Visit note: near-field scanner for an EMC equipment firm

The firm sells pre-test equipment to electronics labs and builds each machine to a customer's order, about 40 a year. It wants a benchtop EMC near-field scanner: an enclosed machine that carries a field probe over a powered circuit board, point by point, so that developers see where the board radiates before they pay for a test house. The analyser and PC are separate.

**Work.** The scan area is at least 250 x 160 mm, with 75 mm of height travel and parts up to 75 mm tall. A sample with its fixture weighs up to 5 kg, and the probe side must carry 2 kg. Speeds are 100 mm/s across and 60 mm/s up and down. Steps are 0.05 mm or finer, and the probe returns to a point within 0.1 mm. It also turns through a full circle, in one second.

**Fits.** Their probes have a 6 mm shank with a flat, and an SMP plug. Users change them often, so nothing else should come off. A 50 x 34 x 21 mm preamplifier rides near the probe. The PC connects by RS232 or Ethernet, and the mains is 115 or 230 V.

**Place.** Bench space is 600 mm wide and 700 mm deep, under a shelf 1,200 mm above the bench. The cover must open below that shelf and leave 250 mm of free height over the sample area. The machine may weigh 110 kg. The lab is clean, but cut leads and solder crumbs fall on the sample area.

**Safety.** Nothing moves while the cover is open. There is an emergency stop, and a power cut must not drop the probe onto the board. The cover moves with one hand at under 50 N, stays where it is left, and holds against a 200 N pull when locked.

**Money.** The build cost should stay below 9,000 euros. Tooling that 40 machines a year can't repay is out.

## Design

**What moves, and what stands still**

The probe needs three straight movements and a turn. It could travel over a resting board on a moving bridge, which is kind to the sample's leads. But that bridge carries the whole X and Z drives, and it needs a guide on each side that stays in step with the other. I move the board front to back instead, and fix the bridge. The grid board is 236 mm deep and Y has 184 mm between its buffers, so it sweeps 420 mm, which the 700 mm bench allows. X and Y can then be the same linear unit, which serves the cost aim.

A granite base of 530 x 570 x 100 mm weighs 82 kg and leaves 28 kg for everything else. A casting needs patterns. I use laser-cut and bent steel: 3 mm for the side walls, base pan and bulkhead, 2 mm for roof, fascia and floor, and 1.5 mm for the hood. The Y unit lies on the pan, and the X unit is screwed flat to the upright bulkhead. A milled bar across the Y profile is pinned to that profile and to the bulkhead, and other pins run from the X profile into the bulkhead. The foot pins stand 203 mm apart with 0.04 mm of combined half-play, so the fit alone can skew X by 0.05 mm over a 250 mm scan. Calibration has to remove that and the errors of the hole positions.

**An axis that fits between the walls**

A belt on a 20-tooth, 2 mm pitch pulley moves 40 mm a turn. Half a motor step is then 0.1 mm, twice what is allowed. A ball screw with a lead of 10 mm gives 10/400 = 0.025 mm and needs 600 rpm for 100 mm/s. Z gets a lead of 4 mm: 0.01 mm a half step, and 900 rpm at 60 mm/s.

Width is the hard limit. With 250 mm of travel, runners 190 mm long, 48 mm for the ends, and a drive block and motor of 68 + 56 mm in line, the unit would be 612 mm long. So the motor lies between the two guide shafts, and the runners pass on either side of it. The yoke that holds the ball nut sits near one end of the runners and never reaches the drive block. The unit is 522 mm long and has 284 mm between buffers.

The shafts are 12 mm, hardened, and supported along their length on pedestals of an aluminium extrusion. X and Y use about 40 m of the wide section a year, far too little for a die, so I take stocked sections, still to be found, and mill only their backs and seats. On X, the Z slide with its payload is 5 kg at 207 mm ahead of the shafts, or 10 N m. The carriage and the fixed part of Z, estimated at 9 kg and 90 mm ahead, add 8 N m. Over shafts 152 mm apart that is about 120 N a shaft, shared by two ball carriages. At Z's spacing of 100 mm it would be 180 N.

**Force, and where it ends up**

I take 0.6 N m from a 1.2 N m stepper when running. Thrust is 2π x 0.9 x 0.6 / 0.010 = 340 N on X and Y, and 850 N on Z. Accelerating 14 kg on X at 1 m/s² takes 14 N, and Z lifts 49 N. The surplus has to cover the drag of seals and preloaded nuts, which I still have to measure before release. It matters because I leave out encoders to save cost, and a lost step would spoil the map unseen.

The structure has to survive that surplus. At holding torque Z pushes with 1,700 N. Two 5 mm dowels under the drive block take it at 1,700 / (2 x 19.6) = 43 MPa in shear. At each end of travel the runners squeeze rubber buffers by 2 mm and then land on the rims of metal cups. There the carriage plate is still 2.5 mm from the side panes, and the grid board 3 mm from the bulkhead. Back-to-back angular-contact bearings hold each screw at the motor, and the far bearing floats.

A ball screw can run backwards under load. The Z slide puts 49 x 0.004 / 2π = 0.03 N m on its motor, so that motor has a spring-applied brake.

Steel covers close the units. The runners' 12 mm webs reach through slots with rubber lips, which keep cut leads off the screws.

**Turning a probe without winding up its lead**

A solid motor above the probe would block the coaxial lead. I use a hollow-shaft stepper and run a rigid coaxial link through it and the spindle. The lead leaves on the axis and twists by half a turn each way. The spindle runs in two 6800 bearings, 26 mm apart. A set screw holds the probe by its flat; loosen it, and the probe pulls out downward within 26 mm. The preamplifier sits above the rotator, on the same slotted plate of the Z slide.

**A cover under a shelf**

The hood is 617 mm long. Swung upright about its top edge, 690 mm up, it would reach 1,307 mm and hit the shelf; stopped level, it would jut out 400 mm over the user. So it slides up its own slope, which leans 20 degrees, on two 10 mm rods. Its travel of 364 mm lifts it by 342 mm, to 1,032 mm.

The hood weighs an estimated 5.6 kg, or 52 N along the slope. Two gas springs give 40 to 52 N, and their friction brakes hold 30 N, so the hood should stay where it is left. The hand needs up to 12 + 30 = 42 N, plus the friction of the bushes. A guard lock on the roof's front lip holds a tongue on a 4 mm steel angle welded into the hood. Emergency stop and lock both open a safety relay, which drops two contactors in the axis motors' 48 V and cuts the 24 V of the brake and the rotator.

**Leads, assembly and service**

An energy chain on top of the beam takes the motor, control and earth leads to Z. Most of the electrics sit on one plate behind the bulkhead and are wired on the bench.

Each axis is built and run alone. The Y unit goes on the pan, then the floor, the bulkhead with its bar and electrics, the walls, the X unit, the panes, the table, the Z unit and the probe head. Fascia, roof and rear cover follow, and the hood goes on last. Each axis has a plugged hole for greasing its screw, and the X motor comes out through a hatch in its cover.

**Against the brief**

- Scan range: met, 280 x 180 x 86 mm between the switches, of 250 x 160 x 75.
- Parts 75 mm tall: met over 160 mm of depth if the scan starts 20 mm behind the front edge of the reach. At that edge the sloping hood leaves about 40 mm.
- 5 kg sample and 2 kg head: the thrust isn't shown until the drag is known; how far the guides give under them is to be tested.
- Speeds: to be tested. One turn in a second: missed, as the drive's 360 degrees a second leave no time to start and stop; it must be set faster.
- Step: met, 0.025 mm of 0.05. Return within 0.1 mm: to be tested.
- Probe change: met with one set screw if the head is parked clear, as a 75 mm part leaves 15 of the 26 mm. Preamplifier, RS232 and Ethernet: met, all drawn. Mains: 570 W is 2.5 A at 230 V, met, and 5 A at 115 V before losses; the full draw must be worked out against the inlet's 6 A.
- Bench space: met, 562 mm of 600 over screw heads and coaxial lead, and 605 mm of 700 over key and rear gland, leaving 95 mm for plugs.
- Under the shelf: met at 1,032 mm of 1,200. The raised hood leaves about 325 mm of the 250 above the grid, if the table is parked forward and the probe head at the left before the hood is opened; the controller has to see to that.
- Mass: met, 95 kg of 110.
- Hand force: 42 N leaves 8 N for the bushes; work out their friction, and weaken the brakes if it is more. 200 N on the locked hood: to be tested once the lock's holding force is specified. The hood's hold where it is left, and the stop circuit's standstill while it is open: to be tested.
- Power cut: the brake closes; its hold is to be tested.
- Crumbs: covered, but the lips gape at the ends of each runner; what falls in, and their wear, is to be tested.
- Cost: not costed; quotes are needed. The shared X and Y unit, stocked profiles, sheet steel and open-loop steppers serve it.

Some weak spots stay open. The probe's tip is only 25 mm below the spindle's nose, so it can't reach down close beside a taller part; the firm must say if it needs longer probes. The preamplifier's leads slide through the left pane as X travels, and their slack hangs outside, in the spare width. Some leads at the controller, the upper Z switch and the rotator's motor bend tightly; they need new routes, and the last two angled plugs, not yet drawn.

design.py (build123d, millimetres) builds the pieces and their assembly, and ends with product, the parts list, where each made piece names the folder of its shop programs. Its other words: bodies: what moves as one, the first standing still; joins: how the copies of a body hold; joints: a tree, each at 0 in the pose drawn; holds_by: the pair that keeps a setting, or hand, or load; stops: copies that meet at the end of a range; couples: gears, screws, belts and cables; cables: drawn only; order: each copy with the way it comes from, and how far; show: about six seconds of the product at work; bends: pressed aside as the other moves; carries: the load of its use; yearly: how many are made in a year; spec: the ratings, loads, sizes and flows of such a product; drives: what moves each axis; tools: tool points with their payload; unit: two parts of one bought reducer or screw. Part 1 of 4:

FILE: design.py
"""Benchtop EMC near-field scanner: table on Y, bridge with X and Z, probe rotator, sliding hood."""
from contextlib import contextmanager
from math import acos, atan2, cos, hypot, radians, sin, tan
from types import SimpleNamespace as Sizes

from build123d import *


RIGHT, BACK, UP = Vector(1, 0, 0), Vector(0, 1, 0), Vector(0, 0, 1)
LEFT, FRONT, DOWN = -RIGHT, -BACK, -UP
ON_TOP = (Align.CENTER, Align.CENTER, Align.MIN)
BELOW = (Align.CENTER, Align.CENTER, Align.MAX)
PITCH = {3: 0.5, 4: 0.7, 5: 0.8, 6: 1, 8: 1.25}
CLEAR = {3: 3.4, 4: 4.5, 5: 5.5, 6: 6.6, 8: 9}
COUNTERBORE = {3: 6.5, 4: 8, 5: 10, 6: 11}
COARSE_M4, CLINCH_HOLE = 4.8, 5.4  # clearance where a bend's tolerance adds to the laser's; hole for a self-clinching M4 nut
DOWEL_D, DOWEL_L, PRESS, SLIP, LEAD_IN = 5, 12, -0.02, 0.02, 0.5
DIAMOND = Sizes(d=4.96, land=1)  # head of a relieved pin: it takes up 0.15 of error in the pitch of its pair


def mirrored(*points):
    return [(way * x, y, z) for x, y, z in points for way in (1, -1)]


def grid(xs, ys, z):
    return [(x, y, z) for x in xs for y in ys]


def pair(half, middle=0):
    return middle - half, middle + half


def at_level(points, z):
    return [(x, y, z) for x, y, _ in points]


# ---------------------------------------------------------------- housing
HALF_W, DEPTH, FOOT_H, TOP = 265, 570, 28, 686
WALL_T, PANEL_T, SKIN_T = 3, 2, 1.5
INNER = HALF_W - WALL_T
FASCIA_TOP, BULKHEAD_Y, BULKHEAD_Z = 105, 445, 100
PAN_TOP = FOOT_H + WALL_T
REAR_Y, BULKHEAD_BACK = DEPTH - SKIN_T, BULKHEAD_Y + WALL_T
CROSS_MEMBER = Sizes(length=490, w=40, t=8)
FOOT_D, FEET = 42, mirrored((225, 35, FOOT_H), (225, 535, FOOT_H))
PAN_SCREWS = [(48 + 120 * k, 76) for k in range(5)]
BULKHEAD_SCREWS = [(469, 130 + 76 * k) for k in range(8)]
ROOF_SCREWS, ROOF_FLANGE = [(291, 675)], 25
ROOF_TOP_SCREWS = grid((-200, 0, 200), (469,), TOP)
FASCIA_TOP_SCREWS, FASCIA_LOW_SCREWS = mirrored((248, 0, 90)), mirrored((223, 0, 44))
FLOOR_SCREWS = mirrored((210, BULKHEAD_Y - PANEL_T, 111))
SOCKET_COVER = Sizes(x=-208, z=180, w=56, h=50, opening=(36, 22))
SOCKET_COVER_SCREWS = [(x, BULKHEAD_Y - SKIN_T, 198) for x in pair(18, SOCKET_COVER.x)]
REAR_LOW_SCREWS, REAR_TOP_SCREWS = (grid((-220, 0, 220), (DEPTH,), z) for z in (46, 673))
SIDE_WINDOW = Sizes(low=146, high=627, rear=420, step=366, step_low=228, step_high=484, front=-82, r=15, step_r=6, lap=8, t=3)
PANE_TAPE_T = 0.5  # it shears as the pane grows on the steel, 0.3 at each end
PANE_HOLE, PANE_HOLE_D, PANE_GROMMET = (396, 601), 20, (285, 575)
BUTTONS = {"Start": (-195, 0, 85), "Stop": (-195, 0, 61), "Cover": (-145, 0, 70), "Power": (130, 0, 85)}
FASCIA_EARTH = (-118, PANEL_T, 80)
KEY_SWITCH, EMERGENCY_STOP, BUTTON_HOLE, STOP_HOLE = (130, 0, 61), (202, 0, 70), 16.2, 22.3

# ---------------------------------------------------------------- hood: x across, s up the slope, n out of its face
LEAN = 20
HOOD = Plane(origin=(0, 3, 107), x_dir=RIGHT, z_dir=(0, -cos(radians(LEAN)), sin(radians(LEAN))))
HOOD_HALF, HOOD_LOW, HOOD_HIGH, HOOD_RIM, HOOD_CAP = 267.5, 3, 620, 21, 44
HOOD_EAR = [(576, HOOD_RIM), (608, 53), (634, 40)]
WINDOW = Sizes(half=208, low=61, high=558, r=12, tab_half=55, tab_high=91, tab_r=8, lap=14, t=4)
PANE_SCREWS = [*mirrored((214, 150, 0), (214, 473, 0)), (0, 85, 0)]
HANDLE = Sizes(s=34, half=71, w=18, t=8, out=34, r=20, edge=2.5)
HANDLE_STRIP = Sizes(length=170, w=24, t=3)  # spreads a hand's pull over the thin hood
HANDLE_SCREWS = mirrored((HANDLE.half, HANDLE.s, -SKIN_T - HANDLE_STRIP.t))
ROD_X, ROD_N, ROD_D, ROD_SEAT, ROD_ENDS = 251, -51.5, 10, 10, (82, 561)
HOLDER = Sizes(w=20, h=16, length=40, screws=(17, 32), set_screw=5)
STRUT_X, STRUT_N, STRUT_EYES, STRUT_PIN_D, STRUT_EYE_W = 248, -31, (102, 612), 8, 10
PIN_GROOVE = Sizes(d=6, top=-STRUT_EYE_W - 0.2, w=0.75)  # DIN 6799
SLIDER = Sizes(s=139.5, length=171, inner=225, outer=259, web=236, lobe=241, roof=-20, floor=-42, side=-47, low=-61, screw=75.5, screw_x=252, earth_x=230, lug_n=-30)
BUSH_D, BUSH_L, BUSH_FLANGE = 12, 16, 1
BUSH_SEAT, ROD_UNDER, BUSH_PLAY = BUSH_D + 0.01, 0.02, 0.05  # ISO 3547: housing H7, rod f7
LOBE_HALF = SLIDER.s - ROD_ENDS[0] - BUSH_FLANGE
HOOD_TRAVEL = ROD_ENDS[1] - ROD_ENDS[0] - 2 * (LOBE_HALF + BUSH_FLANGE)
SLIDER_SCREWS = mirrored(*grid((SLIDER.screw_x,), pair(SLIDER.screw, SLIDER.s), 0))
HOOD_EARTH, HOOD_LUG = (-SLIDER.earth_x, SLIDER.s + SLIDER.screw, 0), (-SLIDER.earth_x, SLIDER.s + SLIDER.length / 2, SLIDER.lug_n)
ROOF_N, ROOF_LIP = -46, 61
LOCK = Sizes(s=590, n=-31, w=90, h=30, t=30)
LOCK_SCREWS = mirrored((34, LOCK.s, ROOF_N))
LOCK_LEAD, ROOF_EARTH = (62, LOCK.s, ROOF_N), (-150, 582, ROOF_N - PANEL_T)


def on_hood(x, s, n):
    return HOOD.from_local_coords((x, s, n))


def slope(n, z):
    """y and z where the plane n of the hood crosses the height z."""
    return HOOD.origin.Y + (z - HOOD.origin.Z) * tan(radians(LEAN)) - n / cos(radians(LEAN)), z


HOLDER_SCREWS = [tuple(on_hood(0, end + way * s, ROD_N))[1:] for end, way in zip(ROD_ENDS, (-1, 1)) for s in HOLDER.screws]
STRUT_SCREW = tuple(on_hood(0, STRUT_EYES[0], STRUT_N))[1:]
HOOD_TOP = on_hood(0, HOOD_HIGH, 0).Z
LOCK_ANGLE = Sizes(half=150, t=4, face=29, top=38)  # takes a pull on the locked hood from the tongue into its face
TONGUE = Sizes(half=21, y=(224, 249), t=4, top=HOOD_TOP - SKIN_T - LOCK_ANGLE.t, setting=3)  # its slots set it to the lock
TONGUE_SCREWS = mirrored((14, 232, TONGUE.top - TONGUE.t))

# ---------------------------------------------------------------- linear units: u along, v across, w up from the back
BED_T, PROFILE_WALL, END_T, BOSS = 5, 5, 12, 15
SHAFT_D, SHAFT_W, SCREW_D, SCREW_W, JOURNAL_D = 12, 28, 16, 34, 10
PEDESTAL_BASE, PEDESTAL_TOP, PEDESTAL_H, SHAFT_SCREW_SEAT, SHAFT_THREAD = 14, 8, 23.2, 7.5, 6.5
CARRIAGE = Sizes(length=39, w=40, h=27.6, top=45, holes=(13, 14))  # SBR12UU
FOOT_T, WEB_T, YOKE_T, YOKE_LOW, YOKE_HALF, YOKE_NOTCH = 10, 12, 20, 14, 22, 18
NUT = Sizes(d=28, flange=48, flats=40, t=10, circle=38, setting=0.5)  # DIN 69051
DRIVE = Sizes(length=68, side=58, seat=18, wall=4, gap_d=21, key_hole=8, cap_d=44, cap_t=4, cap_gap=0.5, cap_circle=36, screws=(10, 42), dowels=26, v=22)
BEARING_D, BEARING_W, BEARING_FLOAT, JOURNAL_GRIP, SPACER_L, LOCKNUT_H, THREAD_END = 26, 8, 1, 0.01, 5, 8, 32
COUPLING = Sizes(u=33, d=25, length=30, hub=10, screws=(5, 25), v=8, key=5.5)
MOTOR = Sizes(side=56.4, holes=47.14, pilot=38.1, flange=5, shaft=8, shaft_l=20, length=56, brake=32, socket=48)  # NEMA 23
BUFFER_D, BUFFER_L, BUFFER_STUD, BUFFER_W = 10, 10, 10, 50
CUP = Sizes(d=16, room=12.5, floor=2, crush=2)  # each runner squeezes its buffer by crush, and then lands on the cup's rim, which takes the drive's whole thrust
SWITCH_V, SWITCH_HOLES = 30, (11, 19)  # the yoke reaches each switch 2 (on Z 1) before the runners meet their buffers
CABLE_HOLDER = Sizes(side=16, w=10, h=5.2, wall=1)
WIDE = Sizes(length=522, half=106, high=68, boss=88, shafts=76, drive=374, runner=190, runner_top=73, carriages=(-43, 73), yoke=-75, nut=47, lead=10,
             fixings=87.5, pins=50, shaft_screws=(41, 151, 261, 371, 481), slot=25, ends=(76, 97), plate_h=67, near=119, switches=(36, 236, 336), holders=(400, 285, 110), lane=45)
NARROW = Sizes(length=362, half=81, high=58, boss=66, shafts=50, drive=192, runner=104, runner_top=68, carriages=(-30.5, 30.5), yoke=0, nut=36, lead=4,
               fixings=30, pins=42, shaft_screws=(46, 136, 226, 316), slot=16, ends=(50, 73.5), plate_h=63, near=76, switches=(67, 173), holders=(120,), lane=0)
LEDGE_V, LEDGE_W, END_SCREW_W, END_PIN_W, SEAL_T, STRIP_W, STRIP_T = 97, 52, 8, 17, 1, 14, 4
COVER_OUTER_V, COVER_INNER_V = 101.5, 52.5
WIDE_MOUNTS, WIDE_CABLE_HOLE = grid(pair(215, WIDE.length / 2), pair(93), 0), (470, WIDE.lane, 0)
WIDE_PINS, WIDE_PIN_PROUD = grid(pair(190, WIDE.length / 2), (-96,), 0), 4
MOTOR_GAP = 64  # in the end plate: the motor draws back into it until its shaft is free
HATCH = Sizes(start=378, half=45, t=3, gap=0.3, ledge=33.5, screws=grid((404,), pair(39.5), WIDE.high + PANEL_T))  # the X motor comes out through it
NARROW_MOUNTS, NARROW_DOWELS = grid((45, 127), pair(18), BED_T), grid((100,), pair(18), 0)
BEAM_Z, PROBE_X, PROBE_Y, CARRIAGE_X, TABLE_Y = 343, -97, 210, -89, 226
PLATE = Sizes(w=224, h=180, t=10, r=8, sunk=6.4)  # counterbores to DIN 974: the Z profile seats over two of the heads
X_UNIT = Sizes(kind=WIDE, plane=Plane(origin=(-WIDE.length / 2, BULKHEAD_Y, BEAM_Z), x_dir=RIGHT, z_dir=FRONT), at=WIDE.length / 2 + CARRIAGE_X, stroke=284,
               switch=WIDE.switches[2], slot=(20, 502), cover_screws=pair(208, WIDE.length / 2) + (WIDE.length / 2,), grease=172)
Y_UNIT = Sizes(kind=WIDE, plane=Plane(origin=(0, 19, PAN_TOP), x_dir=BACK, z_dir=UP), at=TABLE_Y - 19, stroke=184,
               switch=WIDE.switches[1], slot=(20, 406), cover_screws=(53, 261, 400), grease=131)
Z_UNIT = Sizes(kind=NARROW, plane=Plane(origin=(PROBE_X, BULKHEAD_Y - WIDE.runner_top - PLATE.t, 235), x_dir=UP, z_dir=FRONT), at=162, stroke=88,
               switch=NARROW.switches[1], slot=(20, 219))
FLOOR_Z = PAN_TOP + WIDE.high + PANEL_T
# Pins run from the Y profile through the bridge bar and the bulkhead to the X profile, and keep the two axes square and level
BRIDGE = Sizes(half=110, deep=28, high=20, low=PAN_TOP + WIDE.high, relief=(20, 10), pin_proud=2.8)
BRIDGE_FOOT_PINS, BRIDGE_FOOT_SCREWS = (mirrored((COVER_OUTER_V, BULKHEAD_BACK + y, BRIDGE.low)) for y in (8, 20))
BRIDGE_PINS, BRIDGE_SCREWS = (mirrored((x, BULKHEAD_BACK, FLOOR_SCREWS[0][2])) for x in (85, 60))
GREASE_HOLE = 18
Z_COVER = Sizes(length=382, half=NARROW.half + 0.5 + PANEL_T, front=66, side=40, top=64)  # 0.5 of room a side; 140 N of screw springs each flange onto the profile
Z_COVER_SCREWS = grid((30, 170, 310), (Z_COVER.half,), 40)
Z_PLUGS = {"Grease plug": ((193, -Z_COVER.half, 37), GREASE_HOLE), "Brake plug": ((329, -Z_COVER.half, 46), 13)}
Z_EARTH, Z_ELBOW, Z_CLIP = (343, -Z_COVER.half, 46), (371, -Z_COVER.half, 49), (Z_COVER.length, -28, 14)
BOX = Sizes(u=287, w=30, high=50, deep=66, out=36, lid=8, wall=2.5)
BOX_SCREWS = [(u, -Z_COVER.half - BOX.wall, 46) for u in pair(14, BOX.u)]
BOX_LEAD = (BOX.u, -Z_COVER.half, 46)
BOX_GROMMET = Sizes(grip=Z_COVER.half - NARROW.half + PROFILE_WALL, room=18)  # it sits in Z cover and profile, and the box goes on over its flange
# The chain's bend starts at mouth, and moves half as far as the carriage: from x -158 to -13, between the bracket's shelf and the fixed end link.
CHAIN = Sizes(y=416, w=38, h=24, pitch=30, wall=3, mouth=-130, fixed=6, moving=4, low=BEAM_Z + WIDE.half, high=598)
CHAIN_FIXED_SCREWS = grid((CHAIN.mouth + CHAIN.pitch * (CHAIN.fixed - 0.5),), pair(8, CHAIN.y), CHAIN.low + CHAIN.wall)
CHAIN_MOVING_SCREWS = grid((CHAIN.mouth + CHAIN.pitch * (CHAIN.moving - 0.5),), pair(8, CHAIN.y), CHAIN.high + CHAIN.wall)
BRACKET_SCREWS = [(x, Z_UNIT.plane.origin.Y + PANEL_T, 575) for x in (-62, -36)]
GUIDE_SCREWS = [(x, BULKHEAD_Y - PANEL_T, 480) for x in (-200, -4)]
DUCT = Sizes(x=(70, 255), high=34, rear_from=185, rear=28)
DUCT_SCREWS = [(x, BULKHEAD_BACK, 467) for x in (202, 238)]
CHAIN_EXIT, ROOF_EXIT, EARTH_STUD = (85, BULKHEAD_Y, 464), (100, BULKHEAD_Y, 664), (-225, BULKHEAD_BACK, 560)
ROOF_HOLDERS = [((100, 390, TOP - PANEL_T), BACK), ((100, 310, TOP - PANEL_T), BACK), ((-20, 285, TOP - PANEL_T), RIGHT)]

# ---------------------------------------------------------------- table and probe head
SLOTS = Sizes(pitch=25, t=15, mouth=8, lip=3, room=14, floor=6.5)  # T-slots for M6 nuts
TABLE = Sizes(length=430, w=224, slots=8, z=PAN_TOP + WIDE.runner_top)
Z_PLATE = Sizes(length=200, w=125, slots=5, low=254)
BOARD = Sizes(w=430, d=236, t=4, r=4, grid=10, cells=(20, 14), grid_y=-21, line=0.3)
THUMB_SCREWS, THUMB_HOLE = mirrored((206, 0, 0)), 6  # the right one stands in a slot, so the board can grow from its left dowel
BOARD_DOWELS, BOARD_SLOT = mirrored((206, -103, 0)), (8, DOWEL_D + 0.1)  # the right one stands in a slot
GRID_CORNER = (-BOARD.cells[0] * BOARD.grid / 2, BOARD.grid_y + BOARD.cells[1] * BOARD.grid / 2)
BEACON = Sizes(x=-152, y=38.5, w=116, d=29, t=1.6, r=3, pocket=3.4, socket=(-203, 32), loop=GRID_CORNER)  # board and loop
HEAD = Pos(PROBE_X, PROBE_Y, 243)
HEAD_BACK = Z_UNIT.plane.origin.Y - NARROW.runner_top - SLOTS.t - PROBE_Y
SHELF = Sizes(t=18, high=35, back=12, ear=38, ear_half=14, slit=5.5, screw_x=-31, screw_sunk=4.5)
SHELF_SCREWS = mirrored((2 * SLOTS.pitch, HEAD_BACK - SHELF.back, 26))
ROTATOR = Sizes(d=52, bore=46, spigot=34, flange=21, base=33, web=(69, 73), top=124, cap=2.5, gland_z=61, gland_angle=45, gland_pitch=0.75, screw_z=27, cap_spigot=8, screw_angles=(120, 225),
                vent=(10, 6), key_angle=90)
WEB_HOLE_D = 4.5  # the thinnest drill that reaches through the web from the tube's end; the pilot centres the motor, and its screws have flanges
CLOCK_PIN = Sizes(at=(0, 20, SHELF.t), d=3, length=10, hole=2.99)
SMALL_BEARING_D, SMALL_BEARING_W, SMALL_BEARINGS = 19, 5, (2, 28)
SMALL_SEAT, SMALL_JOURNAL = SMALL_BEARING_D + 0.01, JOURNAL_D + 0.005  # H7 and k5: only the inner rings are tight
SLEEVE_L = SMALL_BEARINGS[1] - SMALL_BEARINGS[0] - SMALL_BEARING_W
WAVE = Sizes(d=18.8, bore=16, t=0.2, free=1.8, fitted=1)  # lifts the outer rings against their retainers, whatever the bearings' width
WAVE_SEAT = SMALL_BEARINGS[0] - WAVE.fitted
RETAINER_SCREWS = grid((0,), pair(13), ROTATOR.base)  # their washers hold the outer rings down
SMALL_MOTOR = Sizes(side=35.2, holes=26, pilot=22, length=40, shaft=8, bore=5, front=17, rear=5)  # NEMA 14
SMALL_COUPLING = Sizes(u=45, d=19, length=20, hub=7, screws=(4, ROTATOR.gland_z - 45), v=6.5, key=4)  # its upper screw is reached through the gland's hole
SPINDLE = Sizes(nose=-5, nose_d=12.5, hub_d=9.5, neck=43, top=54, socket=24, screw=-2, screw_angle=270)
PROBE = Sizes(tip=-30, neck=-14, stem=4, collar=7, shank=6, flat=2.5, top=17, plug=3)
LINK = Sizes(d=4, low=PROBE.top + 1, shoulder=ROTATOR.web[1] + SMALL_MOTOR.length + SMALL_MOTOR.rear, neck=127, top=132)
SMA = Sizes(d=6.35, pitch=0.706, nut=(127.5, 135), flats=8, sleeve_d=5, sleeve_top=162, lead=3.5)  # 1/4-36 UNS
HUB = Sizes(d=16, flag=(41, 42.2), flag_d=28, screw=37.5)
FORK_SCREW, FORK_SOCKET = (-19, 0, 47), (-15.5, 9, 46)
AMP_PLATE = Sizes(w=90, h=90, t=3, z=238)
AMP_PLATE_SCREWS = mirrored((SLOTS.pitch, HEAD_BACK - AMP_PLATE.t, 202))
AMP = Sizes(w=50, h=34, t=21, plane=Plane(origin=(12, HEAD_BACK - AMP_PLATE.t, 245), x_dir=(cos(radians(30)), 0, sin(radians(30))), z_dir=FRONT))
AMP_SCREWS = [tuple(AMP.plane.from_local_coords((x, 0, -AMP_PLATE.t))) for x in pair(18)]
ARM_SCREWS, ARM = [(0, HEAD_BACK, z) for z in (208, 267)], Sizes(w=10, t=8, eye=4.5, mouth=3.2)

# ---------------------------------------------------------------- rear compartment
STANDOFF_L = 10
RACK = Sizes(half=190, low=125, high=655, back=BULKHEAD_BACK + STANDOFF_L)
RACK_SCREWS = mirrored(*[(147, BULKHEAD_Y, z) for z in (144, 211, 640)])
SUPPLY, DRIVERS, CONTROLLER, RAIL = (-108, 505), [(x, 560) for x in (60, 110, 160)], (90, 370), (0, 265)
SUPPLY_SCREWS = [(x, RACK.back - PANEL_T, z) for x in pair(25, SUPPLY[0]) for z in pair(75, SUPPLY[1])]
DRIVER = Sizes(length=118, fixings=112, foot=3)
DRIVER_SCREWS = [(x, RACK.back + DRIVER.foot, z + dz) for x, z in DRIVERS for dz in pair(DRIVER.fixings / 2)]
PCB = Sizes(w=160, h=100, t=1.6, holes=grid((-75, 0, 75), pair(45), 0), hole_d=3.2, lift=6)
PCB_SCREWS = [(CONTROLLER[0] + x, RACK.back + PCB.lift + PCB.t, CONTROLLER[1] + y) for x, y, _ in PCB.holes]
RAIL_SCREWS = mirrored((118, RACK.back + 1, RAIL[1]))
MODULES = {"Mains terminals": ((-90,), 30, 50, 45), "Control supply": ((-45,), 40, 90, 90), "Amplifier supply": ((0,), 18, 90, 55), "Safety relay": ((45,), 22.5, 90, 95),
           "Contactor": ((70, 92), 18, 90, 60)}
FAN, INLET, SERIAL, ETHERNET, AMP_LEAD, COVER_EARTH = (-100, 600), (-205, 170), (205, 130), (205, 180), (-205, REAR_Y, 110), (-205, REAR_Y, 230)
FAN_SCREWS = [(x, DEPTH, z) for x in pair(35.75, FAN[0]) for z in pair(35.75, FAN[1])]
PORTS = {"Mains inlet": (INLET, 27, 47, 58, 20), "Serial socket": (SERIAL, 18, 11, 14, 12.5), "Ethernet socket": (ETHERNET, 17, 15, 34, 13.5)}


# ================================================================ features
def bore(points, way, d, depth):
    """Round holes into the face that looks along way."""
    with Locations(*[Plane(origin=p, z_dir=way) for p in points]):
        Cylinder(d / 2, depth, align=BELOW, mode=Mode.SUBTRACT)


def pierce(points, way, d, reach=8):
    """Holes through a sheet at or just behind the points."""
    bore([Vector(p) + way * reach for p in points], way, d, 2 * reach)


def tap(points, way, d, depth):
    """Blind threads, with the tap drill's run-out."""
    bore(points, way, d, depth)
    bore(points, way, d - PITCH[d], depth + 3 * PITCH[d])


def chamfer_mouth(points, way, d, depth=LEAD_IN):
    with Locations(*[Plane(origin=p, z_dir=way) for p in points]):
        Cone(d / 2, d / 2 + depth, depth, align=BELOW, mode=Mode.SUBTRACT)


def seat(points, way, d, depth):
    """Fitted bores with a lead-in."""
    bore(points, way, d, depth)
    chamfer_mouth(points, way, d)


def counterbore(points, way, d, depth, head_depth):
    bore(points, way, CLEAR[d], depth)
    bore(points, way, COUNTERBORE[d], head_depth)


def countersink(points, way, d, depth):
    bore(points, way, CLEAR[d], depth)
    chamfer_mouth(points, way, CLEAR[d], (2.24 * d - CLEAR[d]) / 2)


def keyed_socket(point, way, along, w, h, deep):
    """Room for a plug that goes in one way round only."""
    with Locations(Plane(origin=point, x_dir=along, z_dir=way)):
        Box(w, h, deep, align=BELOW, mode=Mode.SUBTRACT)
        with Locations((w / 4, h / 2)):
            Box(w / 6, h / 3, deep, align=BELOW, mode=Mode.SUBTRACT)


def block(xs, ys, zs, mode=Mode.ADD):
    spans = [sorted(span) for span in (xs, ys, zs)]
    with Locations(tuple(low for low, _ in spans)):
        Box(*(high - low for low, high in spans), align=(Align.MIN,) * 3, mode=mode)


def boss(point, way, d, length):
    with Locations(Plane(origin=point, z_dir=way)):
        Cylinder(d / 2, length, align=ON_TOP)


def outline(corners, plane=Plane.XY):
    """A sketch through corners (a, b) or (a, b, radius)."""
    with BuildSketch() as sketch:
        Polygon(*[c[:2] for c in corners], align=None)
        for a, b, r in (c for c in corners if len(c) == 3):
            fillet(sketch.vertices().sort_by_distance((a, b, 0))[0], r)
    return plane * sketch.sketch


def turned(*corners):
    """Revolves the half section (radius, z) about Z."""
    revolve(outline(corners, Plane.XZ), Axis.Z)


def setback(t, angle=90):
    """From the outside corner to the start of the bend; inside radii equal the thickness."""
    return 2 * t * tan(radians(angle / 2))


def flange(start, end, out, up, t, height, angle=90, tip=None):
    """Bends a flange onto the edge start-end of a sheet's outer face. out leads off the sheet, up to the side where the flange rises.
    height and the corners (along, high) of a shaped tip count from the outside corner."""
    start, end = Vector(start), Vector(end)
    along, length, root = (end - start).normalized(), (end - start).length, setback(t, angle)
    revolve(Face(Wire.make_polygon([start, end, end + up * t, start + up * t])), Axis(start + up * 2 * t, out.cross(up)), angle)
    rise, inward = out * cos(radians(angle)) + up * sin(radians(angle)), up * cos(radians(angle)) - out * sin(radians(angle))
    corners = [(0, root), *(tip or [(0, height), (length, height)]), (length, root)]
    extrude(Face(Wire.make_polygon([start + out * root + along * a + rise * h for a, h in corners])), t, dir=inward)


def world(unit, points):
    return [tuple(unit.plane.from_local_coords(p)) for p in points]


def local(unit, points):
    return [tuple(unit.plane.to_local_coords(Vector(p))) for p in points]


def on_walls(spots, x=HALF_W):
    return mirrored(*[(x, y, z) for y, z in spots])


# ================================================================ housing
def side_window(lap=0):
    w = SIDE_WINDOW
    return [(*slope(w.front + lap, w.low - lap), w.step_r + lap), (w.rear + lap, w.low - lap, w.r + lap), (w.rear + lap, w.step_low + lap / 2, w.step_r + lap),
            (w.step + lap, w.step_low + lap / 2, w.step_r), (w.step + lap, w.step_high - lap, w.step_r), (w.rear + lap, w.step_high - lap, w.r + lap),
            (w.rear + lap, w.high + lap, w.r + lap), (*slope(w.front + lap, w.high + lap), w.r + lap)]


def make_side_wall():
    edge, notch = -4, (255, 660)  # the notch behind the hood's ear lets the spring pin pass
    with BuildPart() as wall:
        corners = [(PANEL_T, FOOT_H), (DEPTH, FOOT_H, 2), (DEPTH, TOP, 2), (notch[0], TOP, 2), (*notch, 4), slope(edge, notch[1]), slope(edge, FASCIA_TOP - PANEL_T), (PANEL_T, FASCIA_TOP - PANEL_T)]
        extrude(outline(corners, Plane.YZ), WALL_T, dir=RIGHT)
        extrude(outline(side_window(), Plane.YZ), WALL_T, dir=RIGHT, mode=Mode.SUBTRACT)
        pierce([(0, *p) for p in PAN_SCREWS + BULKHEAD_SCREWS + ROOF_SCREWS + HOLDER_SCREWS], RIGHT, COARSE_M4)
        pierce([(0, *STRUT_SCREW)], RIGHT, CLEAR[5])
    return wall.part


def side_pane(hole, d):
    with BuildPart() as pane:
        extrude(outline(side_window(SIDE_WINDOW.lap), Plane.YZ), SIDE_WINDOW.t, dir=RIGHT)
        pierce([(0, *hole)], RIGHT, d)
    return pane.part


def make_right_pane():
    return side_pane(PANE_HOLE, PANE_HOLE_D)


def make_left_pane():
    return side_pane(PANE_GROMMET, 16)


def make_base_pan():
    x, y0, y1 = INNER - setback(WALL_T), PANEL_T + setback(WALL_T), REAR_Y - setback(WALL_T)
    with BuildPart() as pan:
        block(pair(x), (y0, y1), (FOOT_H, PAN_TOP))
        lug = [(0, 26), (48, 26), (52, 22)]
        flange((-x, y0, FOOT_H), (x, y0, FOOT_H), FRONT, UP, WALL_T, 22, tip=lug + [(2 * x - a, h) for a, h in lug[::-1]])
        flange((-x, y1, FOOT_H), (x, y1, FOOT_H), BACK, UP, WALL_T, 30)
        for way in (1, -1):
            flange((way * x, y0, FOOT_H), (way * x, y1, FOOT_H), RIGHT * way, UP, WALL_T, 58)
        pierce(FEET, UP, CLEAR[8])
        pierce(world(Y_UNIT, WIDE_MOUNTS), UP, CLEAR[6])
        pierce(world(Y_UNIT, WIDE_PINS), UP, DOWEL_D + SLIP)
        pierce(on_walls(PAN_SCREWS), RIGHT, CLINCH_HOLE)
        pierce(FASCIA_LOW_SCREWS + REAR_LOW_SCREWS, BACK, CLINCH_HOLE)
    return pan.part


def make_cross_member():
    with BuildPart() as bar:
        Box(CROSS_MEMBER.length, CROSS_MEMBER.w, CROSS_MEMBER.t, align=BELOW)
        pierce(mirrored((FEET[0][0], 0, 0)), UP, CLEAR[8])
    return bar.part


def cover_screws(unit):
    return grid(unit.cover_screws, pair(COVER_OUTER_V) + pair(COVER_INNER_V), WIDE.high + PANEL_T)


def grease_spot(unit):
    """Over the ball screw's track"""
    return unit.grease, 0, WIDE.high + PANEL_T


def slots(unit, w):
    """The two slots through which the runners reach."""
    with BuildSketch(Plane.XY.offset(w)) as sketch:
        with Locations(*grid((sum(unit.slot) / 2,), pair(unit.kind.shafts), 0)):
            RectangleRounded(unit.slot[1] - unit.slot[0], unit.kind.slot, 2)
    return sketch.sketch


def make_floor():
    x, y0, y1 = INNER - 1 - setback(PANEL_T), PANEL_T + setback(PANEL_T), BULKHEAD_Y - setback(PANEL_T)
    with BuildPart() as floor:
        block(pair(x), (y0, y1), (FLOOR_Z - PANEL_T, FLOOR_Z))
        flange((-x, y1, FLOOR_Z - PANEL_T), (x, y1, FLOOR_Z - PANEL_T), BACK, UP, PANEL_T, 18)
        for way in (1, -1):
            flange((way * x, y0 + 6, FLOOR_Z), (way * x, y1 - 6, FLOOR_Z), RIGHT * way, DOWN, PANEL_T, 13)
            flange((way * (x - 26), y0, FLOOR_Z), (way * x, y0, FLOOR_Z), FRONT, DOWN, PANEL_T, 19)
        extrude(Y_UNIT.plane * slots(Y_UNIT, WIDE.high), PANEL_T, dir=UP, mode=Mode.SUBTRACT)
        pierce(world(Y_UNIT, cover_screws(Y_UNIT)), UP, CLEAR[4])
        pierce(FASCIA_TOP_SCREWS, BACK, CLINCH_HOLE)
        pierce(FLOOR_SCREWS, BACK, COARSE_M4)
        pierce(BRIDGE_SCREWS, BACK, 6)
        pierce(world(Y_UNIT, [grease_spot(Y_UNIT)]), UP, GREASE_HOLE)
    return floor.part


def make_bulkhead():
    x, top = INNER - setback(WALL_T), TOP - PANEL_T - setback(WALL_T)
    with BuildPart() as bulkhead:
        block(pair(x), (BULKHEAD_Y, BULKHEAD_BACK), (BULKHEAD_Z, top))
        flange((-x + 6, BULKHEAD_Y, top), (x - 6, BULKHEAD_Y, top), UP, BACK, WALL_T, 35)
        for way in (1, -1):
            flange((way * x, BULKHEAD_Y, BULKHEAD_Z), (way * x, BULKHEAD_Y, top - 6), RIGHT * way, BACK, WALL_T, 35)
        pierce(on_walls(BULKHEAD_SCREWS), RIGHT, CLINCH_HOLE)
        pierce(ROOF_TOP_SCREWS, UP, CLINCH_HOLE)
        pierce(FLOOR_SCREWS + GUIDE_SCREWS + SOCKET_COVER_SCREWS, BACK, CLINCH_HOLE)
        pierce(RACK_SCREWS + DUCT_SCREWS + [EARTH_STUD], BACK, CLEAR[4])
        pierce(BRIDGE_SCREWS, BACK, CLEAR[5])
        pierce(BRIDGE_PINS + world(X_UNIT, WIDE_PINS), BACK, DOWEL_D + SLIP)
        pierce(world(X_UNIT, WIDE_MOUNTS), BACK, CLEAR[6])
        pierce(world(X_UNIT, [WIDE_CABLE_HOLE]), BACK, 28)
        pierce([CHAIN_EXIT], BACK, 24)
        pierce([ROOF_EXIT], BACK, 16)
        with BuildSketch(Plane.XZ.offset(-BULKHEAD_BACK)):  # for the sockets of options
            with Locations((SOCKET_COVER.x, SOCKET_COVER.z - 5)):
                RectangleRounded(*SOCKET_COVER.opening, 2)
        extrude(amount=WALL_T, mode=Mode.SUBTRACT)
    return bulkhead.part


def make_socket_cover():
    c = SOCKET_COVER
    with BuildPart() as cover:
        with BuildSketch(Plane.XZ.offset(-BULKHEAD_Y)):
            with Locations((c.x, c.z)):
                RectangleRounded(c.w, c.h, 3)
        extrude(amount=SKIN_T)
        pierce(SOCKET_COVER_SCREWS, BACK, CLEAR[4])
    return cover.part


def make_bridge_bar():
    """Stands across the Y profile and carries the bulkhead; its relief lets a key down to the Y coupling."""
    b, (relief, deep) = BRIDGE, BRIDGE.relief
    half = [(relief, BULKHEAD_BACK + deep, 5.5), (relief, BULKHEAD_BACK), (b.half, BULKHEAD_BACK), (b.half, BULKHEAD_BACK + b.deep, 2)]
    with BuildPart() as bar:
        extrude(outline(half + [(-c[0], *c[1:]) for c in half[::-1]], Plane.XY.offset(b.low)), b.high, dir=UP)
        seat(BRIDGE_FOOT_PINS, DOWN, DOWEL_D + SLIP, 9)
        bore(BRIDGE_FOOT_SCREWS, DOWN, CLEAR[4], b.high)
        seat(BRIDGE_PINS, FRONT, DOWEL_D + PRESS, DOWEL_L)
        tap(BRIDGE_SCREWS, FRONT, 5, 14)
    return bar.part


def make_roof():
    x, y0, y1 = INNER - setback(PANEL_T), slope(ROOF_N, TOP)[0] + setback(PANEL_T, 90 - LEAN), REAR_Y - setback(PANEL_T)
    with BuildPart() as roof:
        block(pair(x), (y0, y1), (TOP - PANEL_T, TOP))
        flange((-220, y0, TOP), (220, y0, TOP), FRONT, DOWN, PANEL_T, ROOF_LIP, 90 - LEAN)
        flange((-x + 6, y1, TOP), (x - 6, y1, TOP), BACK, DOWN, PANEL_T, ROOF_FLANGE)
        for way in (1, -1):
            flange((way * x, 281, TOP), (way * x, BULKHEAD_Y - 5, TOP), RIGHT * way, DOWN, PANEL_T, ROOF_FLANGE)
        pierce(on_walls(ROOF_SCREWS), RIGHT, CLINCH_HOLE)
        pierce(ROOF_TOP_SCREWS, UP, COARSE_M4)
        pierce(REAR_TOP_SCREWS, BACK, CLINCH_HOLE)
        pierce([on_hood(*p) for p in (*LOCK_SCREWS, ROOF_EARTH)], HOOD.z_dir, CLEAR[4])
        pierce([on_hood(*LOCK_LEAD)], HOOD.z_dir, 12)
    return roof.part


def make_fascia():
    top = FASCIA_TOP - setback(PANEL_T)
    with BuildPart() as fascia:
        block(pair(HALF_W), (0, PANEL_T), (FOOT_H, top))
        flange((-INNER + 1, 0, top), (INNER - 1, 0, top), UP, BACK, PANEL_T, 20)
        pierce(FASCIA_TOP_SCREWS + FASCIA_LOW_SCREWS, BACK, COARSE_M4)
        pierce([*BUTTONS.values(), KEY_SWITCH], BACK, BUTTON_HOLE)
        pierce([EMERGENCY_STOP], BACK, STOP_HOLE)
    return fascia.part


def port_screws(name, y=DEPTH):
    (x, z), *_, half = PORTS[name]
    return [(x + dx, y, z) for dx in pair(half)]


def make_rear_cover():
    x = INNER - 0.5 - setback(SKIN_T)
    with BuildPart() as cover:
        block(pair(x), (REAR_Y, DEPTH), (FOOT_H, TOP))
        for way in (1, -1):
            flange((way * x, DEPTH, 92), (way * x, DEPTH, 655), RIGHT * way, FRONT, SKIN_T, 15)
        with BuildSketch(Plane.XZ.offset(-DEPTH)):
            for k in range(-4, 5):
                with Locations((FAN[0], FAN[1] + 8 * k)):
                    SlotOverall(2 * round((38 ** 2 - (8 * k) ** 2) ** 0.5), 4)
            with Locations((0, 150)), GridLocations(80, 10, 3, 6):
                SlotOverall(66, 4)
            for spot, w, h, *_ in PORTS.values():
                with Locations(spot):
                    RectangleRounded(w + 0.8, h + 0.8, 0.5)
        extrude(amount=SKIN_T, mode=Mode.SUBTRACT)
        pierce(REAR_LOW_SCREWS + REAR_TOP_SCREWS, BACK, COARSE_M4)
        pierce(FAN_SCREWS + [COVER_EARTH], BACK, CLEAR[4])
        pierce([AMP_LEAD], BACK, 12.2)
        pierce([p for name in PORTS for p in port_screws(name)], BACK, 3.2)
    return cover.part


def make_electronics_plate():
    with BuildPart() as plate:
        with BuildSketch(Plane.XZ.offset(-RACK.back)):
            with Locations((0, (RACK.low + RACK.high) / 2)):
                RectangleRounded(2 * RACK.half, RACK.high - RACK.low, 5)
        extrude(amount=PANEL_T)
        pierce(RACK_SCREWS, BACK, 7.1, 20)
        pierce([CHAIN_EXIT], BACK, 40, 20)
        pierce(PCB_SCREWS, BACK, 4.2, 20)
        pierce(SUPPLY_SCREWS, BACK, CLEAR[4])
        pierce(DRIVER_SCREWS + RAIL_SCREWS, BACK, CLINCH_HOLE)
    return plate.part


# ================================================================ hood
def make_hood():
    x, low, high, w = HOOD_HALF - setback(SKIN_T), HOOD_LOW + setback(SKIN_T), HOOD_HIGH - setback(SKIN_T, 90 - LEAN), WINDOW
    with BuildPart() as hood:
        block(pair(x), (low, high), (-SKIN_T, 0))
        flange((-230, low, 0), (230, low, 0), FRONT, DOWN, SKIN_T, 10)
        flange((-x + 1, high, 0), (x - 1, high, 0), BACK, DOWN, SKIN_T, HOOD_CAP, 90 - LEAN)
        for way in (1, -1):
            flange((way * x, low, 0), (way * x, high, 0), RIGHT * way, DOWN, SKIN_T, HOOD_RIM, tip=[(0, HOOD_RIM), *[(s - low, n) for s, n in HOOD_EAR]])
        half = [(w.tab_half, w.tab_high, w.tab_r), (w.tab_half, w.low, w.tab_r), (w.half, w.low, w.r), (w.half, w.high, w.r)]
        extrude(outline(half + [(-a, b, r) for a, b, r in half[::-1]]), SKIN_T, dir=DOWN, mode=Mode.SUBTRACT)
        pierce(PANE_SCREWS + SLIDER_SCREWS + HANDLE_SCREWS + [HOOD_EARTH], UP, CLEAR[4])
        pierce(mirrored((HOOD_HALF, STRUT_EYES[1], STRUT_N)), RIGHT, CLEAR[5])
    return hood.part


def make_lock_angle():
    a, corner = LOCK_ANGLE, HOOD_HIGH - SKIN_T * tan(radians(90 - LEAN) / 2)
    high = corner - setback(a.t, 90 - LEAN)
    with BuildPart() as angle:
        block(pair(a.half), (corner - a.face, high), (-SKIN_T - a.t, -SKIN_T))
        flange((-a.half, high, -SKIN_T), (a.half, high, -SKIN_T), BACK, DOWN, a.t, a.top, 90 - LEAN)
        pierce([HOOD.to_local_coords(Vector(p)) for p in at_level(TONGUE_SCREWS, TONGUE.top)], Vector(0, cos(radians(LEAN)), sin(radians(LEAN))), 4, 6)
    return angle.part


def make_hood_pane():
    w = WINDOW
    with BuildPart() as pane:
        with BuildSketch():
            with Locations((0, (w.low + w.high) / 2)):
                RectangleRounded(2 * (w.half + w.lap), w.high - w.low + 2 * w.lap, w.r)
        extrude(amount=-w.t)
        pierce(PANE_SCREWS, UP, 5.5)
    return pane.part


def make_handle():
    h = HANDLE
    with BuildPart() as handle:
        with BuildSketch(Plane.XZ):
            RectangleRounded(2 * h.half + h.t, 2 * h.out + h.t, h.r + h.t / 2)
            RectangleRounded(2 * h.half - h.t, 2 * h.out - h.t, h.r - h.t / 2, mode=Mode.SUBTRACT)
        extrude(amount=h.w / 2, both=True)
        fillet(handle.edges().group_by(Axis.Y)[0] + handle.edges().group_by(Axis.Y)[-1], h.edge)
        split(bisect_by=Plane.XY)
        tap(mirrored((h.half, 0, 0)), DOWN, 4, 9)
    return handle.part


def make_handle_strip():
    with BuildPart() as strip:
        with BuildSketch():
            RectangleRounded(HANDLE_STRIP.length, HANDLE_STRIP.w, 3)
        extrude(amount=-HANDLE_STRIP.t)
        pierce(mirrored((HANDLE.half, 0, 0)), UP, CLEAR[4])
    return strip.part


def make_slider():
    s = SLIDER
    with BuildPart() as slider:
        block((s.inner, s.web), pair(s.length / 2), (s.side, -SKIN_T))
        block((s.web, s.outer), pair(s.length / 2), (s.roof, -SKIN_T))
        block((s.web, s.outer), pair(LOBE_HALF), (s.side, s.floor))
        block((s.lobe, s.outer), pair(LOBE_HALF), (s.low, s.side))
        bore([(ROD_X, LOBE_HALF, ROD_N)], BACK, BUSH_SEAT, 2 * LOBE_HALF)
        tap([*grid((s.screw_x,), pair(s.screw), -SKIN_T), *grid((s.earth_x,), pair(s.screw), -SKIN_T)], UP, 4, 10)
        tap([(s.earth_x, -s.length / 2, s.lug_n)], FRONT, 4, 10)  # for the earth lug
    return slider.part


def make_hood_rod():
    with BuildPart() as rod:
        Cylinder((ROD_D - ROD_UNDER) / 2, ROD_ENDS[1] - ROD_ENDS[0] + 2 * ROD_SEAT - 1)
        chamfer(rod.edges().filter_by(GeomType.CIRCLE), 1)
    return rod.part


def make_rod_holder():
    wall = INNER - ROD_X
    with BuildPart() as holder:
        block((wall - HOLDER.w, wall), (-HOLDER.length, 0), pair(HOLDER.h / 2))
        seat([(0, 0, 0)], BACK, ROD_D + SLIP, ROD_SEAT + 1)
        tap([(wall, -s, 0) for s in HOLDER.screws], RIGHT, 4, 10)
        bore([(wall - HOLDER.w, -HOLDER.set_screw, 0)], LEFT, 4, HOLDER.w - wall)
    return holder.part


def strut_pin(wall):
    """Pin for a gas spring's eye, from the eye's outer face to the sheet at wall."""
    r, g = STRUT_PIN_D / 2 - 0.03, PIN_GROOVE
    high = wall - STRUT_X - STRUT_EYE_W / 2
    with BuildPart() as pin:
        turned((0, high), (6, high), (6, 0), (r, 0), (r, g.top), (g.d / 2, g.top), (g.d / 2, g.top - g.w), (r, g.top - g.w), (r, g.top - 2.5), (r - LEAD_IN, g.top - 3), (0, g.top - 3))
        tap([(0, 0, high)], UP, 5, 8.5)
    return pin.part


def make_wall_pin():
    return strut_pin(INNER)


def make_ear_pin():
    return strut_pin(HOOD_HALF - SKIN_T)


# ================================================================ linear units
def profile_section(k):
    """Bed with two walls, corner bosses and a pedestal for each shaft."""
    top, base, wall, lip = PEDESTAL_TOP / 2, PEDESTAL_BASE / 2, k.half - PROFILE_WALL, PEDESTAL_H
    ledge = [(LEDGE_V, k.high), (LEDGE_V, LEDGE_W), (wall, LEDGE_W - 4)] if k is WIDE else [(wall, k.high)]
    half = [(k.half, 0), (k.half, k.high), *ledge, (wall, BOSS), (k.boss, BOSS), (k.boss, BED_T), (k.shafts + base, BED_T), (k.shafts + base, 12), (k.shafts + top, lip - 3),
            (k.shafts + top, lip), (k.shafts - top, lip), (k.shafts - top, lip - 3), (k.shafts - base, 12), (k.shafts - base, BED_T)]
    return half + [(-v, w) for v, w in half[::-1]]


def shaft_screws(k):
    return grid(k.shaft_screws, pair(k.shafts), 0)


def end_screws(k, u):
    return [(u, way * v, END_SCREW_W) for v in k.ends for way in (1, -1)]


def end_pins(k):
    """In the ends of the shafts' pedestals, at the floating bearing."""
    return grid((END_T,), pair(k.shafts), END_PIN_W)


def drive_holes(u, places, w=0):
    return grid([u + place for place in places], pair(DRIVE.v), w)


def switch_holes(u, way, w=BED_T):
    return [(u + way * hole, SWITCH_V, w) for hole in SWITCH_HOLES]


def axis_profile(k):
    with BuildPart() as profile:
        extrude(outline(profile_section(k), Plane.YZ.offset(END_T)), k.length - 2 * END_T, dir=RIGHT)
        bore(grid((0,), pair(k.shafts), SHAFT_W), LEFT, SHAFT_D, k.length)  # the shafts' seats, milled with the drive block's in one holding
        counterbore(shaft_screws(k), DOWN, 4, SHAFT_W, SHAFT_SCREW_SEAT)
        countersink(drive_holes(k.drive, DRIVE.screws), DOWN, 5, BED_T)
        bore(drive_holes(k.drive, [DRIVE.dowels]), DOWN, DOWEL_D + PRESS, BED_T)
        bore([p for u in k.switches for p in switch_holes(u, 1 if u < k.near else -1)], UP, 3, BED_T)
        tap(end_screws(k, END_T), LEFT, 5, 12)
        tap(end_screws(k, k.length - END_T), RIGHT, 5, 12)
        seat(end_pins(k), LEFT, DOWEL_D + SLIP, DOWEL_L / 2 + 2)
        if k is WIDE:
            bore(WIDE_MOUNTS, DOWN, 6, BOSS)
            bore([WIDE_CABLE_HOLE], DOWN, 20, BED_T)
            seat(WIDE_PINS, DOWN, DOWEL_D + PRESS, DOWEL_L - WIDE_PIN_PROUD + 2)
            seat(local(Y_UNIT, BRIDGE_FOOT_PINS), UP, DOWEL_D + PRESS, DOWEL_L / 2 + 2)
            tap(local(Y_UNIT, BRIDGE_FOOT_SCREWS), UP, 4, 11)
            tap(grid({*X_UNIT.cover_screws, *Y_UNIT.cover_screws}, pair(COVER_OUTER_V), k.high), UP, 4, 8)
            bore([(u, k.half, w) for u, _, w in local(X_UNIT, CHAIN_FIXED_SCREWS)], BACK, 4, PROFILE_WALL)
        else:
            bore(NARROW_MOUNTS, UP, CLEAR[6], BED_T)
            bore(NARROW_DOWELS, DOWN, DOWEL_D + SLIP, BED_T)
            bore(at_level(local(Z_UNIT, BRACKET_SCREWS), 0), DOWN, 4, BED_T)
            pierce(Z_COVER_SCREWS, BACK, 3)
            pierce([Z_EARTH, *BOX_SCREWS], BACK, 4, 10)
            pierce([BOX_LEAD], BACK, 12)
            for spot, d in Z_PLUGS.values():
                pierce([spot], BACK, d + 2)
    return profile.part


def make_wide_profile():
    return axis_profile(WIDE)


def make_narrow_profile():
    return axis_profile(NARROW)


def end_plate_blank(k):
    block((0, END_T), pair(k.half), (0, k.plate_h))
    counterbore(end_screws(k, 0), LEFT, 5, END_T, 6)
    bore(grid((0,), pair(k.shafts), BUFFER_W), LEFT, 4, END_T)


def end_plate(k):
    """Its bore takes the floating bearing, and two pins set it on the profile, in line with the drive block. On top of Z it has no pins, and the bore passes the motor's lead."""
    with BuildPart() as plate:
        end_plate_blank(k)
        seat([(END_T, 0, SCREW_W)], RIGHT, BEARING_D, BEARING_W + BEARING_FLOAT)
        bore([(END_T, 0, SCREW_W)], RIGHT, DRIVE.gap_d, END_T)
        seat(end_pins(k), RIGHT, DOWEL_D + PRESS, DOWEL_L / 2 + 2)
    return plate.part


def make_motor_end_plate():
    half = MOTOR_GAP / 2
    with BuildPart() as plate:
        end_plate_blank(WIDE)
        extrude(outline([(-half, BED_T, 8), (half, BED_T, 8), (half, WIDE.high), (-half, WIDE.high)], Plane.YZ), END_T, dir=RIGHT, mode=Mode.SUBTRACT)
    return plate.part


def make_wide_end_plate():
    return end_plate(WIDE)


def make_narrow_end_plate():
    return end_plate(NARROW)


def square(u, half, w=SCREW_W):
    """Four holes about the screw's axis."""
    return [(u, v, z) for v in pair(half) for z in pair(half, w)]


CAP_HALF, NUT_HALF = DRIVE.cap_circle / 2 * cos(radians(45)), NUT.circle / 2 * cos(radians(45))


def make_drive_block():
    d = DRIVE
    with BuildPart() as drive:
        block((0, d.length), pair(d.side / 2), pair(d.side / 2, SCREW_W))
        seat([(0, 0, SCREW_W)], LEFT, BEARING_D, d.seat)
        bore([(0, 0, SCREW_W)], LEFT, d.gap_d, d.length)
        seat([(d.length, 0, SCREW_W)], RIGHT, MOTOR.pilot + SLIP, d.length - d.seat - d.wall)
        bore(grid([COUPLING.u + u for u in COUPLING.screws], (COUPLING.v,), SCREW_W + d.side / 2), UP, d.key_hole, d.side / 2 - 10)  # for the key of the coupling's screws
        bore([(d.seat + SPACER_L + LOCKNUT_H / 2, 0, SCREW_W + d.side / 2)], UP, d.key_hole, d.side / 2 - 10)  # for the key of the locknut's locking screw
        tap(square(0, CAP_HALF), LEFT, 4, 9)
        tap(square(d.length, MOTOR.holes / 2), RIGHT, 5, 12)
        tap(drive_holes(0, d.screws, BED_T), DOWN, 5, 12)
        seat(drive_holes(0, [d.dowels], BED_T), DOWN, DOWEL_D + SLIP, 9)
    return drive.part

def make_bearing_cap():
    """Its spigot clamps the outer rings; the flange stays off the block, whatever the bearings' width."""
    spigot, r, bore_r = DRIVE.seat - 2 * BEARING_W + DRIVE.cap_gap, BEARING_D / 2 - 0.03, DRIVE.gap_d / 2
    with BuildPart() as cap:
        turned((bore_r, -DRIVE.cap_t), (DRIVE.cap_d / 2, -DRIVE.cap_t), (DRIVE.cap_d / 2, 0), (r, 0), (r, spigot - LEAD_IN), (r - LEAD_IN, spigot), (bore_r, spigot))
        bore(grid(pair(CAP_HALF), pair(CAP_HALF), 0), UP, CLEAR[4], DRIVE.cap_t)
    return cap.part


def make_bearing_spacer():
    with BuildPart() as spacer:
        Cylinder(7.25, SPACER_L, align=ON_TOP)
        Hole(5.1)
    return spacer.part


def carriage_holes(u, w):
    return grid(pair(CARRIAGE.holes[0], u), pair(CARRIAGE.holes[1]), w)


def runner(k):
    foot = CARRIAGE.top + FOOT_T
    with BuildPart() as part:
        block(pair(k.runner / 2), pair(CARRIAGE.w / 2), (CARRIAGE.top, foot))
        block(pair(k.runner / 2), pair(WEB_T / 2), (foot, k.runner_top))
        bore([p for u in k.carriages for p in carriage_holes(u, foot)] + grid((k.yoke,), pair(CARRIAGE.holes[1]), foot), UP, CLEAR[5], FOOT_T)
        tap(grid(pair(k.fixings), (0,), k.runner_top), UP, 6, 14)
        seat(grid(pair(k.pins), (0,), k.runner_top), UP, DOWEL_D + PRESS, DOWEL_L / 2 + 2)
        seat([(k.yoke, 0, CARRIAGE.top)], DOWN, DOWEL_D + SLIP, DOWEL_L / 2 + 2)
    return part.part


def make_long_runner():
    return runner(WIDE)


def make_short_runner():
    return runner(NARROW)


def yoke(k):
    """Carries the ball nut, and reaches over both shafts to the runners, which its two dowels space."""
    end, notch, crown, leg = k.shafts + CARRIAGE.w / 2, YOKE_NOTCH / 2, SCREW_W + NUT.flats / 2, 22
    half = [(k.shafts - notch, YOKE_LOW, 2), (k.shafts - notch, SHAFT_W + notch, notch - 1), (k.shafts + notch, SHAFT_W + notch, notch - 1), (k.shafts + notch, leg, 2),
            (end, leg, 2), (end, CARRIAGE.top), (YOKE_HALF, CARRIAGE.top, 5.5), (YOKE_HALF, crown, 2)]
    with BuildPart() as part:
        extrude(outline(half + [(-c[0], *c[1:]) for c in half[::-1]], Plane.YZ), YOKE_T / 2, both=True)
        seat([(-YOKE_T / 2, 0, SCREW_W)], LEFT, NUT.d + NUT.setting, YOKE_T)  # the nut is set in line with the screw before its flange is tightened
        bore(square(-YOKE_T / 2, NUT_HALF), LEFT, 5, YOKE_T)
        tap(grid((0,), [v for side in pair(k.shafts) for v in pair(CARRIAGE.holes[1], side)], CARRIAGE.top), UP, 5, 12)
        seat(grid((0,), pair(k.shafts), CARRIAGE.top), UP, DOWEL_D + PRESS, CARRIAGE.top - SHAFT_W)
    return part.part


def make_wide_yoke():
    return yoke(WIDE)


def make_narrow_yoke():
    return yoke(NARROW)


def pillar_length(unit):
    k = unit.kind
    return k.length - END_T - CUP.floor - BUFFER_L - (k.near + unit.stroke + k.runner / 2)


def stop_pillar(unit):
    with BuildPart() as pillar:
        Cylinder(5, pillar_length(unit), align=ON_TOP)
        tap([(0, 0, 0)], DOWN, 4, 10)
        tap([(0, 0, pillar_length(unit))], UP, 4, 10)
    return pillar.part


def make_stop_cup():
    c = CUP
    with BuildPart() as cup:
        Cylinder(c.d / 2, c.floor + BUFFER_L - c.crush, align=ON_TOP)
        bore([(0, 0, c.floor + BUFFER_L - c.crush)], UP, c.room, BUFFER_L - c.crush)
        Hole(CLEAR[4] / 2)
    return cup.part


def make_y_stop_pillar():
    return stop_pillar(Y_UNIT)


def make_z_stop_pillar():
    return stop_pillar(Z_UNIT)


def make_x_cover():
    with BuildPart() as cover:
        block((SIDE_WINDOW.t, WIDE.length - SIDE_WINDOW.t), pair(WIDE.half), (WIDE.high, WIDE.high + PANEL_T))
        extrude(slots(X_UNIT, WIDE.high), PANEL_T, mode=Mode.SUBTRACT)
        block((HATCH.start - HATCH.gap, WIDE.length), pair(HATCH.half + HATCH.gap), (WIDE.high, WIDE.high + PANEL_T), Mode.SUBTRACT)
        pierce(cover_screws(X_UNIT), UP, CLEAR[4])
        pierce([grease_spot(X_UNIT)], UP, GREASE_HOLE)
    return cover.part


def make_motor_hatch():
    top = WIDE.high + PANEL_T
    with BuildPart() as hatch:
        block((HATCH.start, WIDE.length - SIDE_WINDOW.t), pair(HATCH.half), (top - HATCH.t, top))
        pierce(HATCH.screws, UP, CLEAR[4])
    return hatch.part


def seal_strip(unit):
    block((min(unit.cover_screws) - 12, max(unit.cover_screws) + 12), pair(STRIP_W / 2, COVER_INNER_V), pair(STRIP_T / 2))
    pierce(grid(unit.cover_screws, (COVER_INNER_V,), 0), UP, 4)


def make_x_seal_strip():
    with BuildPart() as strip:
        block((HATCH.start, WIDE.length - END_T - 2), (HATCH.ledge, COVER_INNER_V + STRIP_W / 2), pair(STRIP_T / 2))  # the hatch lies on this ledge
        seal_strip(X_UNIT)
        pierce(at_level(HATCH.screws[1:], 0), UP, 4)
    return strip.part


def make_y_seal_strip():
    with BuildPart() as strip:
        seal_strip(Y_UNIT)
    return strip.part


def make_z_cover():
    c = Z_COVER
    v, top = c.half - setback(PANEL_T), c.length - setback(PANEL_T)
    with BuildPart() as cover:
        block((0, top), pair(v), (c.front - PANEL_T, c.front))
        flange((top, -v + 0.5, c.front), (top, v - 0.5, c.front), RIGHT, DOWN, PANEL_T, c.top)
        for way in (1, -1):
            flange((0, way * v, c.front), (top, way * v, c.front), BACK * way, DOWN, PANEL_T, c.side, tip=[(0, c.side), (c.length, c.side), (c.length, setback(PANEL_T) + 1), (top, setback(PANEL_T) + 1)])
        extrude(slots(Z_UNIT, c.front - PANEL_T), PANEL_T, mode=Mode.SUBTRACT)
        pierce(Z_COVER_SCREWS, BACK, CLEAR[3])
        pierce([Z_EARTH, *BOX_SCREWS], BACK, CLEAR[4])
        pierce([Z_ELBOW], BACK, 12.2)
        pierce([BOX_LEAD], BACK, 12)
        pierce([Z_CLIP], RIGHT, CLINCH_HOLE)
        for spot, d in Z_PLUGS.values():
            pierce([spot], BACK, d)
    return cover.part


def runner_fixings(k, w):
    return grid(pair(k.fixings), pair(k.shafts), w)


def runner_pins(k, w):
    """Both stand in one runner; the other runner is only screwed to the plate."""
    return grid(pair(k.pins), (-k.shafts,), w)


def make_carriage_plate():
    on_plate = lambda points: [(x - CARRIAGE_X, z - BEAM_Z, PLATE.t) for x, _, z in world(Z_UNIT, points)]
    with BuildPart() as plate:
        with BuildSketch():
            RectangleRounded(PLATE.w, PLATE.h, PLATE.r)
        extrude(amount=PLATE.t)
        counterbore(runner_fixings(WIDE, PLATE.t), UP, 6, PLATE.t, PLATE.sunk)
        seat(runner_pins(WIDE, 0), DOWN, DOWEL_D + SLIP, PLATE.t)
        bore(on_plate(NARROW_MOUNTS), UP, 6, PLATE.t)
        bore(on_plate(NARROW_DOWELS), UP, DOWEL_D + PRESS, PLATE.t)
    return plate.part


def make_chain_bracket():
    y0, x0, x1 = Z_UNIT.plane.origin.Y, CHAIN.mouth + CHAIN.pitch * (CHAIN.moving - 2), -8
    y, x = y0 + setback(PANEL_T), x1 - setback(PANEL_T)
    with BuildPart() as bracket:
        block((x0, x), (y, CHAIN.y + CHAIN.w / 2), (CHAIN.high - PANEL_T, CHAIN.high))
        flange((x0, y, CHAIN.high), (x - 12, y, CHAIN.high), FRONT, DOWN, PANEL_T, 30)
        flange((x, 385, CHAIN.high), (x, CHAIN.y + CHAIN.w / 2, CHAIN.high), RIGHT, DOWN, PANEL_T, 30)
        pierce(BRACKET_SCREWS, BACK, CLEAR[4])
        pierce(CHAIN_MOVING_SCREWS, UP, CLINCH_HOLE)
    return bracket.part


def make_cable_duct():
    """Covers the leads between the bulkhead's grommet and the chain."""
    d, top = DUCT, CHAIN.low + DUCT.high
    y0, y1 = BULKHEAD_Y - WIDE.high + setback(SKIN_T), BULKHEAD_Y - setback(SKIN_T)
    with BuildPart() as duct:
        block(d.x, (y0, y1), (top - SKIN_T, top))
        flange((d.x[0], y0, top), (d.x[1], y0, top), FRONT, DOWN, SKIN_T, d.high)
        flange((d.rear_from, y1, top), (d.x[1], y1, top), BACK, DOWN, SKIN_T, d.rear)
        pierce(DUCT_SCREWS, BACK, CLINCH_HOLE)
    return duct.part


def make_chain_guide():
    with BuildPart() as guide:
        block((-240, 20), (BULKHEAD_Y - PANEL_T, BULKHEAD_Y), (CHAIN.low + 2, 486))
        pierce(GUIDE_SCREWS, BACK, CLEAR[4])
    return guide.part


# ================================================================ table and probe head
def slotted_section(plate):
    s, corners = SLOTS, [(-plate.w / 2, SLOTS.t), (-plate.w / 2, 0), (plate.w / 2, 0), (plate.w / 2, SLOTS.t)]
    side = [(s.mouth / 2, s.t), (s.mouth / 2, s.t - s.lip), (s.room / 2, s.t - s.lip), (s.room / 2, s.floor)]
    for k in range(plate.slots):
        middle = ((plate.slots - 1) / 2 - k) * s.pitch
        corners += [(middle + a, b) for a, b in side] + [(middle - a, b) for a, b in side[::-1]]
    return corners


def make_table():
    with BuildPart() as table:
        extrude(outline(slotted_section(TABLE), Plane.YZ), TABLE.length / 2, both=True)
        counterbore(grid(pair(WIDE.shafts), pair(WIDE.fixings), SLOTS.t), UP, 6, SLOTS.t, SLOTS.t - SLOTS.floor)
        bore([(-v, u, w) for u, v, w in runner_pins(WIDE, SLOTS.t)], UP, DOWEL_D + SLIP, SLOTS.t)
        seat(at_level(BOARD_DOWELS, SLOTS.t), UP, DOWEL_D + PRESS, DOWEL_L - BOARD.t + 2)
        bore(at_level(THUMB_SCREWS, SLOTS.t), UP, 5, SLOTS.t)
        with BuildSketch(Plane.XY.offset(SLOTS.t)):  # room for the beacon board
            with Locations((BEACON.x - 10, BEACON.y)):
                RectangleRounded(BEACON.w + 24, BEACON.d + 2, 3.5)
        extrude(amount=-BEACON.pocket, mode=Mode.SUBTRACT)
    return table.part
